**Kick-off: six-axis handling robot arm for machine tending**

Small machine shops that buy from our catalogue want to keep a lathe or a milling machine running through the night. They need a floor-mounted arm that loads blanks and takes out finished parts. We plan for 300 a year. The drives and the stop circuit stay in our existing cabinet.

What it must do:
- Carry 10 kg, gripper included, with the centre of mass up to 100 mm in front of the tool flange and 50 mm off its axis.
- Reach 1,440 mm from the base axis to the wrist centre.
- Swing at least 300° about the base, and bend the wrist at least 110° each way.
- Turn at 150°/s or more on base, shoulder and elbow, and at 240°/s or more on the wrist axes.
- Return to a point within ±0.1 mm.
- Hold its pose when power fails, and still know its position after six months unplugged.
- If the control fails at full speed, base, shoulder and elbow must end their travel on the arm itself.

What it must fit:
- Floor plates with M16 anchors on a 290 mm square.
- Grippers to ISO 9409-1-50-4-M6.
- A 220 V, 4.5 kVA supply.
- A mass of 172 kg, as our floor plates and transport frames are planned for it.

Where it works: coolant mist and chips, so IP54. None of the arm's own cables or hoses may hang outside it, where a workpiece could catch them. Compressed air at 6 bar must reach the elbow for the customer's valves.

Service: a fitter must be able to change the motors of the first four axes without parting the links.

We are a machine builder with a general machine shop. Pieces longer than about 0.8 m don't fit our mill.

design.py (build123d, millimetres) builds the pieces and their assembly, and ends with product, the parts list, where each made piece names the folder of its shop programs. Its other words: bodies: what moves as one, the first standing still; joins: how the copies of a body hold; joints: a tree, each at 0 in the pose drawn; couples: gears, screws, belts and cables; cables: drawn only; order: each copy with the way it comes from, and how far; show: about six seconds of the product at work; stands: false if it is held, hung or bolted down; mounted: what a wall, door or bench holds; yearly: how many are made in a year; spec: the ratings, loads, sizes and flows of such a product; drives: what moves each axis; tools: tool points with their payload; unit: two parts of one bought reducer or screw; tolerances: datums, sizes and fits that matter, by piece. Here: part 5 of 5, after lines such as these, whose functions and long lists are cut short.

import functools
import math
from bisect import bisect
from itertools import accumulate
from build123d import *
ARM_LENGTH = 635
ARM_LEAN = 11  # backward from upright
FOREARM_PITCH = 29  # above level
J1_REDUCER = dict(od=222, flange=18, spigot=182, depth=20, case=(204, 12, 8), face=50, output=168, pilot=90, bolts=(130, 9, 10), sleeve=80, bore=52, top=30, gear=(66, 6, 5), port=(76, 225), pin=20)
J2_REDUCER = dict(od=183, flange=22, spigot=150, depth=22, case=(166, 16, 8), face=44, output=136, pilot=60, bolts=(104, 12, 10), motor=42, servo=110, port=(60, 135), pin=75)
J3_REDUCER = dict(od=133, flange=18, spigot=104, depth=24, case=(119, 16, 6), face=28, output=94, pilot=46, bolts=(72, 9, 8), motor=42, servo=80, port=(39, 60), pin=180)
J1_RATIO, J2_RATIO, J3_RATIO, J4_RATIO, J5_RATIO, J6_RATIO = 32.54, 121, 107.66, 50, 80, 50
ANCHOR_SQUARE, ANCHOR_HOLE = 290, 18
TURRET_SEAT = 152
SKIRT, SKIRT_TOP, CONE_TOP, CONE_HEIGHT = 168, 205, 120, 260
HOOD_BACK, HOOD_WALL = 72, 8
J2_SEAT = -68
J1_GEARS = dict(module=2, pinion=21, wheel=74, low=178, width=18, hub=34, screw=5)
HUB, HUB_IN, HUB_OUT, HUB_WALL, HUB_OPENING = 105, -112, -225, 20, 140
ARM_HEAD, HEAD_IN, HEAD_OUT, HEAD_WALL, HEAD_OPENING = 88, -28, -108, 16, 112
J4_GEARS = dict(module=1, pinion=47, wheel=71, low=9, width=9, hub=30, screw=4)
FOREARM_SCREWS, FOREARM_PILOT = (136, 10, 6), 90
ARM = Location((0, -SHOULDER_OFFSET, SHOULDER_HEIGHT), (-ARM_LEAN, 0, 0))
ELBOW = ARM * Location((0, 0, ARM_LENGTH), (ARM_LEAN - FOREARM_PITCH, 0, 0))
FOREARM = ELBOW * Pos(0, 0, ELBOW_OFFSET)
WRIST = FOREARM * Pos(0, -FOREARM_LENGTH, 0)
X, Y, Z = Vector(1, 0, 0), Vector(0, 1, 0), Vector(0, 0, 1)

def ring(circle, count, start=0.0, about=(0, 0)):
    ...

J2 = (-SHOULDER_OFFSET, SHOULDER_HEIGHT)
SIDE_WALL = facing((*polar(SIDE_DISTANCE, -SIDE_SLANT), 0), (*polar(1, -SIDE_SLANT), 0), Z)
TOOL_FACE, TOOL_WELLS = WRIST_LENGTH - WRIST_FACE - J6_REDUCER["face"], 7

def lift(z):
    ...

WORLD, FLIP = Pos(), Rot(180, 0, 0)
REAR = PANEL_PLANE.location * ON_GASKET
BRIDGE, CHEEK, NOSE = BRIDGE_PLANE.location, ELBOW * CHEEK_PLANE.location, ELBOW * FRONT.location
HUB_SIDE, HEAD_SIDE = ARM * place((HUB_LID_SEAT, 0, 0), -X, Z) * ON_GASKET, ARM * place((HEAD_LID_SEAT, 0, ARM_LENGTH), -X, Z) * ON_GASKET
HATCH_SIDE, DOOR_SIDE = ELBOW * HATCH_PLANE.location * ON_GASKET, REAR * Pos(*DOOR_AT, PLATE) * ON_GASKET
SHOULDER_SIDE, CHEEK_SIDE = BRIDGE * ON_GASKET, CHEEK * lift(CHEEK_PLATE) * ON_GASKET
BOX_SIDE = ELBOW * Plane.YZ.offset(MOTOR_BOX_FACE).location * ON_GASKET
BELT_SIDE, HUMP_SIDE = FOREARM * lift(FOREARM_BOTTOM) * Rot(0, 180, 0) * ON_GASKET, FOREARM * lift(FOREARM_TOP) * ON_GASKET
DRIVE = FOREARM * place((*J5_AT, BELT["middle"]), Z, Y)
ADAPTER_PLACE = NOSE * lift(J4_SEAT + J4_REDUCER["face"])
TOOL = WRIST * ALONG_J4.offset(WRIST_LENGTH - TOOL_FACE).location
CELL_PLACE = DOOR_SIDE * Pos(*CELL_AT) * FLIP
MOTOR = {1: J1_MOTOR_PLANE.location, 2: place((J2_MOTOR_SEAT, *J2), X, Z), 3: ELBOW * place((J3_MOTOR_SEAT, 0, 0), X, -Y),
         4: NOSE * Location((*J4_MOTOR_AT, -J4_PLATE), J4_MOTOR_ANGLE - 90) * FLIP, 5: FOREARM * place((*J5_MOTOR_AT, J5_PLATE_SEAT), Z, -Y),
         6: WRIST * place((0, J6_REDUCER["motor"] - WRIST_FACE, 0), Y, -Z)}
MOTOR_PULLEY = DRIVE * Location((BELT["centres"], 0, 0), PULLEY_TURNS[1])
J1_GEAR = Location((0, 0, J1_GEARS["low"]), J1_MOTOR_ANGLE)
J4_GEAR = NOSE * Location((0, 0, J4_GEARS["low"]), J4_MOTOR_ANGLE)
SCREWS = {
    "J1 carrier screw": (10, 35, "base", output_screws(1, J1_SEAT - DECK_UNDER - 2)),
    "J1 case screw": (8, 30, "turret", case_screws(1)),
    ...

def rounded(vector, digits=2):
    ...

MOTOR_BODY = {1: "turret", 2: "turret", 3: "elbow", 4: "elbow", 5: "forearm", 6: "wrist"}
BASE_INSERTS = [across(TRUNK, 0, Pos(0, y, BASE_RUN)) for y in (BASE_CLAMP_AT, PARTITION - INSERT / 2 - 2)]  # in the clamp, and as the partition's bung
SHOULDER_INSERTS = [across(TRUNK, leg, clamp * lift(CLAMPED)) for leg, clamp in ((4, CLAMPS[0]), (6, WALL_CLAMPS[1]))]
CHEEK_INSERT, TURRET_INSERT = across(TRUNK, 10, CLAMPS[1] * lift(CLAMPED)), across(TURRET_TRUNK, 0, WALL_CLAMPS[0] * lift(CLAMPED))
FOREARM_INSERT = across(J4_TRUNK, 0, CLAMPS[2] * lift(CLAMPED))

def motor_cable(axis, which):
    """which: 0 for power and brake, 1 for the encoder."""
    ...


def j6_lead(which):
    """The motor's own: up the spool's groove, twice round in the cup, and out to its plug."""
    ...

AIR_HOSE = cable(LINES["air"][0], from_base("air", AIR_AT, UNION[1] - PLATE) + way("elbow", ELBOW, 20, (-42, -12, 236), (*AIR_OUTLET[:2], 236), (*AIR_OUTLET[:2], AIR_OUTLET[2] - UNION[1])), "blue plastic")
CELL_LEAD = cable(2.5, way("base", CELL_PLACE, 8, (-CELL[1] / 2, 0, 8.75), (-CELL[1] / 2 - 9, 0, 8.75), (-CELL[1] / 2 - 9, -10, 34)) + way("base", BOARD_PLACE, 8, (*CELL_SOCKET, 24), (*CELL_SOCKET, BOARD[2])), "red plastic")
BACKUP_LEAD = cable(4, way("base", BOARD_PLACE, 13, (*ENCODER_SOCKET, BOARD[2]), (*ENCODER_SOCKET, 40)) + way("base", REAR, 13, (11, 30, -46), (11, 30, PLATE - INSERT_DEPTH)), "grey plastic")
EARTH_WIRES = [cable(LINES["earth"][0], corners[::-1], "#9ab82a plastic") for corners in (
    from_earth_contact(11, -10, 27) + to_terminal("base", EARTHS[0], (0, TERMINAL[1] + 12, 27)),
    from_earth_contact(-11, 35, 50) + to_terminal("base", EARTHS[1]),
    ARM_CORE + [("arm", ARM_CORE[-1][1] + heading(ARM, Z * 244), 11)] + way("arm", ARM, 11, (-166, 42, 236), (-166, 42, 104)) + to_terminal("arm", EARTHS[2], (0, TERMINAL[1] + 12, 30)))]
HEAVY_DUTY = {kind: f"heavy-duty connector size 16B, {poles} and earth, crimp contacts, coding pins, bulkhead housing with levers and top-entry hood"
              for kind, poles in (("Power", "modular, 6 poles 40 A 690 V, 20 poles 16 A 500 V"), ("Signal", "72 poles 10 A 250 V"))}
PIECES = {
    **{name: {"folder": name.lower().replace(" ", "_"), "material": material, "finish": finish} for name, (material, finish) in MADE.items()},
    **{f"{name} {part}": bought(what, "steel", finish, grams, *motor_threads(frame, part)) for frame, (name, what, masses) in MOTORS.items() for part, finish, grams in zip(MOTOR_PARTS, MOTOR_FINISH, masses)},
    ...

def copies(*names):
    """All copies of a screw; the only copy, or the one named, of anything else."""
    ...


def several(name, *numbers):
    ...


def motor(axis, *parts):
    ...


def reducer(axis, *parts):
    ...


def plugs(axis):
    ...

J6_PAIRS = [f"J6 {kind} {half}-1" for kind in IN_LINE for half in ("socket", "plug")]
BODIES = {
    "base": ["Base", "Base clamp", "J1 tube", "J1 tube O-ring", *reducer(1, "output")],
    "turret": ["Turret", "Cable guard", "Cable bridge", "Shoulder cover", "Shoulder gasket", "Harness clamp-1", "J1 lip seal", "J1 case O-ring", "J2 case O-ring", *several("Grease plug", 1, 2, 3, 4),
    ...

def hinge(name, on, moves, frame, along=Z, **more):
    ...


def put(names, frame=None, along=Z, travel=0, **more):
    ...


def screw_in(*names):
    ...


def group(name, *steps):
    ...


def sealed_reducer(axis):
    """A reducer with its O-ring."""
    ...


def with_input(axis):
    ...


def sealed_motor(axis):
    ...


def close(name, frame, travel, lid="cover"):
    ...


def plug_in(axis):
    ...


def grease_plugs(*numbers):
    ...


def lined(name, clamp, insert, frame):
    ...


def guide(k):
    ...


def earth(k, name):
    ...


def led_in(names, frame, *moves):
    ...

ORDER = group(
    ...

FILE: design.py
    group("J3 reducer", sealed_reducer(3)), group("J3 motor", sealed_motor(3), with_input(3)),
    group("elbow", put("Elbow housing"), grease_plugs(5, 6), put("Air union-2", ELBOW, Z, 35), put("@J3 reducer", WORLD, -X, 160), screw_in("J3 case screw"),
          put("@J3 motor", WORLD, X, 150), screw_in("J3 motor screw"), plug_in(3), put("@nose", NOSE, Z, 140), screw_in("Nose screw"),
          put("@J4 motor", NOSE, -Z, 280), screw_in("J4 motor screw, thread lock"), led_in(plugs(4), ELBOW, (8, 0, 8), Y * 75, (-26, 0, -42), Y * 130)),
    put("@elbow", WORLD, X, 140), screw_in("J3 carrier screw"),
    group("J5 bearing", put("Trunnion"), put(["J5 bearing outer ring", "J5 bearing inner ring", "J5 bearing balls"], WRIST, -Z, 10)),
    group("J6 motor", put(motor(6)), with_input(6)), group("J6 drive", put(reducer(6, "case", "output")), put("@J6 motor", WRIST, Y, 30), screw_in("J6 motor screw")),
    group("J5 drive", put("J5 motor plate"), put(motor(5), FOREARM, Z, 32), screw_in("J5 motor screw"), put("Motor pulley", FOREARM, -Z, 28), put("Set screw, thread lock-2", MOTOR_PULLEY, X, 8)),
    lined("forearm clamp", "Harness clamp-3", "Forearm insert", FOREARM_INSERT),
    group("forearm", put("Forearm"), put("Wrist body", WRIST, -Y, 110), put(reducer(5), WRIST, -Z, 32), screw_in("J5 case screw", "J5 output screw"),
          put("@J6 drive", WRIST, -Y, 110), screw_in("J6 case screw"), put("Tool flange", WRIST, -Y, 10), screw_in("Tool flange screw, thread lock"),
          put("Wave washer", WRIST, Z, 25), put("@J5 bearing", WRIST, Z, 25), screw_in("Trunnion screw"), put("Lead spool", WRIST, Z, 35), put("Mastering plug", WRIST, -Z, 10),
          put("Reducer pulley", WRIST, -Z, 10), screw_in("J5 pulley screw, thread lock"), put("@J5 drive", WRIST, -Z, 145),
          put("Belt", in_place="wound"),  # it is laid over both pulleys, and tensioned by sliding the motor's plate
          screw_in("J5 plate screw"), put("@forearm clamp", WRIST, Z, 90), screw_in("Forearm clamp screw"), led_in(plugs(5), FOREARM, Y * 11, Z * 80),
          put(J6_PAIRS[:2], WRIST, Z, 15), put(J6_PAIRS[2:], WRIST, Z, 15), put("Lead cup", WRIST, Z, 20), screw_in("Lead cup screw")),
    put("@forearm", FOREARM, -Y, 20),
    [led_in(screw, ADAPTER_PLACE, Z * 28, p) for screw, p in zip(copies("Forearm screw"), ring(*FOREARM_SCREWS[:2]))],
    close("Hub", HUB_SIDE, 10, "lid"), close("Head", HEAD_SIDE, 20, "lid"),
    lined("base clamp", "Base clamp", "Base insert-1", BASE_INSERTS[0]), put("@base clamp", WORLD, -Z, 85), screw_in("Base clamp screw"), put("Base insert-2", WORLD, Y, 20), earth(2, "Base"),
    lined("bridge clamp", "Harness clamp-1", "Shoulder insert-1", SHOULDER_INSERTS[0]), put("Port insert", BRIDGE, Z, 15),
    group("cable bridge", put("Cable bridge"), guide(1)), put("@cable bridge", BRIDGE, Z, 140), screw_in("Bridge screw"), put("@bridge clamp", BRIDGE, Z, 10), screw_in("Bridge clamp screw"),
    lined("cheek clamp", "Harness clamp-2", "Cheek insert", CHEEK_INSERT),
    group("cheek plate", put("Cheek plate"), guide(2)), put("@cheek plate", CHEEK, Z, 25), screw_in("Cheek plate screw, thread lock"), put("@cheek clamp", CHEEK, Z, 10), screw_in("Cheek clamp screw"),
    group("connector plate", put("Connector plate"), put("Air union-1", REAR, Z, 22), earth(1, "Plate"),
          [put([f"{kind} connector base", f"{kind} connector hood"], REAR, Z, 25) for kind in HEAVY_DUTY], screw_in("Connector screw")),
    put("Connector gasket", REAR, Z, 10), put("@connector plate", REAR, Z, 30), screw_in("Connector plate screw"),
    group("cell", put("Cell clip"), put("Cell", CELL_PLACE, X, 40)),
    group("battery door", put("Battery door"), put(several("Standoff", 1, 2, 3, 4), REAR, -Z, 8), put("Battery board", REAR, -Z, 10), screw_in("Board screw"), put("@cell", REAR, -Z, 25), screw_in("Clip screw")),
    put("Battery gasket", REAR, Z, 10), put("@battery door", REAR, Z, 35), screw_in("Door screw"),
    put("Hatch gasket", HATCH_SIDE, Z, 10), put("Elbow hatch", HATCH_SIDE, Z, 10), screw_in("Hatch screw"),
    close("Shoulder", SHOULDER_SIDE, 50), close("Cheek", CHEEK_SIDE, 50), close("Motor", BOX_SIDE, 100), close("Belt", BELT_SIDE, 25), close("Hump", HUMP_SIDE, 50), screw_in("Hump nose screw"),
    led_in("Cable guard", SIDE_WALL.location, Z * 2, X * -50), screw_in("Guard screw"),
)["steps"]

J3_PITCH = FOREARM_PITCH - ARM_LEAN  # above square to the arm
# rated and peak torque in N m, which the reducers limit, and degrees a second
RATINGS = {1: (490, 1225, 199.5), 2: (600, 1500, 174), 3: (245, 612, 199.5), 4: (39, 98, 392), 5: (24, 51, 272), 6: (11, 23, 480)}

product = {
    "name": "Six-axis handling robot arm",
    "yearly": 300,
    "pieces": PIECES,
    "bodies": {body: copies(*names, *(name for name, screw in SCREWS.items() if screw[2] == body)) for body, names in BODIES.items()},
    "joins": [["J1 lip seal-1", "Turret-1", "press"], ["J4 lip seal-1", "J4 motor plate-1", "press"], ["Cell-1", "Cell clip-1", "clamp"], ["Tube cap-1", "J1 tube-1", "glue"],
              ["Guide bush-1", "Cable bridge-1", "press"], ["Guide bush-2", "Cheek plate-1", "press"], ["Base insert-2", "Base-1", "press"], ["Port insert-1", "Turret-1", "press"],
              *([insert, clamp, "clamp"] for insert, clamp in (("Base insert-1", "Base clamp-1"), ("Turret insert-1", "Wall clamp-1"), ("Shoulder insert-1", "Harness clamp-1"), ("Shoulder insert-2", "Wall clamp-2"),
                                                               ("Cheek insert-1", "Harness clamp-2"), ("Forearm insert-1", "Harness clamp-3"))),
              *([f"Dowel-{k}", host, "press"] for k, host in enumerate(["Elbow nose-1"] * 4 + ["Base-1", "Upper arm-1", "Upper arm-1", "J4 adapter-1", "Turret-1", "Turret-1"], 1))],
    "joints": [
        hinge("J1", "base", "turret", lift(TURRET_SEAT), range=[-165, 165]),
        hinge("J2", "turret", "arm", ARM * Pos(HUB_IN, 0, 0), X, range=[ARM_LEAN - 80, ARM_LEAN + 145]),
        hinge("J3", "arm", "elbow", ELBOW * Pos(HEAD_IN, 0, 0), X, range=[J3_PITCH - 145, J3_PITCH + 80]),
        hinge("J4", "elbow", "forearm", ADAPTER_PLACE, range=[-190, 190]),
        hinge("J5", "forearm", "wrist", WRIST, range=[-130, 130]),
        hinge("J6", "wrist", "flange", TOOL, range=[-360, 360]),
        *(hinge(f"J{axis} input", MOTOR_BODY[axis], f"J{axis} input", frame) for axis, frame in ((1, J1_GEAR), (4, J4_GEAR), (5, DRIVE))),
        *(hinge(f"J{axis} rotor", body, f"J{axis} rotor", MOTOR[axis], -Z if axis in (4, 6) else Z) for axis, body in MOTOR_BODY.items()),
    ],
    "couples": [
        *({"follows": f"J{axis} {'input' if axis in (1, 4, 5) else 'rotor'}", "drive": f"J{axis}", "ratio": ratio, "between": reducer(axis, "input", "output"), "unit": True}
          for axis, ratio in enumerate((-J1_RATIO, J2_RATIO, -J3_RATIO, -J4_RATIO, -J5_RATIO, -J6_RATIO), 1)),
        *({"follows": f"J{axis} rotor", "drive": f"J{axis} input", "ratio": -gears["wheel"] / gears["pinion"], "between": [f"J{axis} pinion-1", f"J{axis} gear-1"]} for axis, gears in ((1, J1_GEARS), (4, J4_GEARS))),
        {"follows": "J5 rotor", "drive": "J5 input", "between": ["Motor pulley-1", "Reducer pulley-1"], "belt": "Belt-1"},
    ],
    "drives": [{"joint": f"J{axis}", "by": motor(axis, "stator", "rotor"), "rated": rated, "peak": peak, "speed": speed, "brake": True} for axis, (rated, peak, speed) in RATINGS.items()],
    "tools": [{"on": "Tool flange-1", "at": rounded((TOOL * lift(TOOL_FACE)).position), "payload_kg": 10}],
    # Supply, all from the control cabinet (220 V, 4.5 kVA), whose two-channel stop circuit takes the torque off all six drives and drops the brakes:
    #   power connector: three phases and earth from each axis's drive, 220 V; J1, J2 10 A (25 A peak, 1.5 mm2), J3 5.5 A (14 A, 1 mm2), J4, J5 2.8 A (8 A, 0.5 mm2), J6 1.1 A (3.5 A, 0.25 mm2);
    #     24 V from each drive's brake output, 3 A in all, on two more cores of each power cable; each drive limits its motor's current and trips on its thermistor
    #     the phases of J1 and J2 have the 40 A contacts; the other twelve, the six brake lines and their two returns the 16 A ones
    #   earth: each power cable's core bonds its motor and that motor's link; three wires from the connector's earth contacts bond plate, base and upper arm, each on a bare machined face under a screw of its own
    #   signal connector: 5 V 0.2 A and a serial line from each drive to its encoder, the winding's thermistor and the screen, in each encoder cable: 42 of its 72 poles
    #   3.6 V 0.3 mA from the cell, through the battery board, on two more cores of each encoder cable; behind the signal connector these twelve leave their cables, and are the backup lead
    #   air, 6 bar, from the union on the connector plate to the union on the elbow
    # The cables are robot cables for 360 degrees of twist a metre. Each lies loose from one insert to the next, and is laid untwisted at the middle of the joint's range:
    #   J1 165 degrees in 470 mm, J2 113 in 315, J3 113 in 565, J4 190 in 550; J5 winds the J6 motor's leads in their cup
    # A few millimetres of slack between the inserts, and the loops that let plate and door be laid aside, are not drawn
    "cables": [*(motor_cable(axis, which) for axis in MOTOR_BODY for which in (0, 1)), j6_lead(0), j6_lead(1), AIR_HOSE, CELL_LEAD, BACKUP_LEAD, *EARTH_WIRES],
    "order": ORDER,
    "show": [
        {"move": {"J1": 55, "J2": 45, "J3": 35, "J4": 90, "J5": 20}, "seconds": 1.2},
        {"move": {"J2": 62, "J3": 30, "J5": -27, "J6": 90}, "seconds": 0.7},
        {"move": {"J2": 20, "J3": 20, "J5": -60}, "seconds": 0.7},
        {"move": {"J1": -115, "J4": -90, "J5": 60, "J6": -180}, "seconds": 1.5},
        {"move": {"J2": 50, "J3": 10, "J5": 10, "J6": -270}, "seconds": 0.7},
        {"move": dict.fromkeys(("J1", "J2", "J3", "J4", "J5", "J6"), 0), "seconds": 1.4},
    ],
    "tolerances": {
        "Turret": {"datums": [[0, SKIRT - HOOD_WALL / 2, TURRET_SEAT], [J1_REDUCER["spigot"] / 2, 0, TURRET_SEAT + 5]],
                   "features": [{"at": [J1_REDUCER["spigot"] / 2, 0, TURRET_SEAT + 5], "size": "H7"}, {"at": [J2_SEAT + 5, J2[0], J2[1] + J2_REDUCER["spigot"] / 2], "size": "H7"}]},
        "Upper arm": {"datums": [[HUB_IN, J2_REDUCER["output"] / 2 - 3, 0], [HUB_IN - 5, J2_REDUCER["pilot"] / 2, 0]],
                      "features": [{"at": [HUB_IN - 5, J2_REDUCER["pilot"] / 2, 0], "size": "H7"}, {"at": [HEAD_IN - 5, J3_REDUCER["pilot"] / 2, ARM_LENGTH], "size": "H7", "position": 0.1}]},
        "Elbow housing": {"features": [{"at": [5, 0, J3_REDUCER["spigot"] / 2], "size": "H7"}]},
    },
    "stands": False,
    "mounted": ["Base-1"],
    "spec": {"grams": 172000, "volts": 220, "watts": 4500, "ip": 54, "mates": [["Tool flange-1", "PCD 50"], ["Base-1", f"holes {ANCHOR_SQUARE}"]]},
}
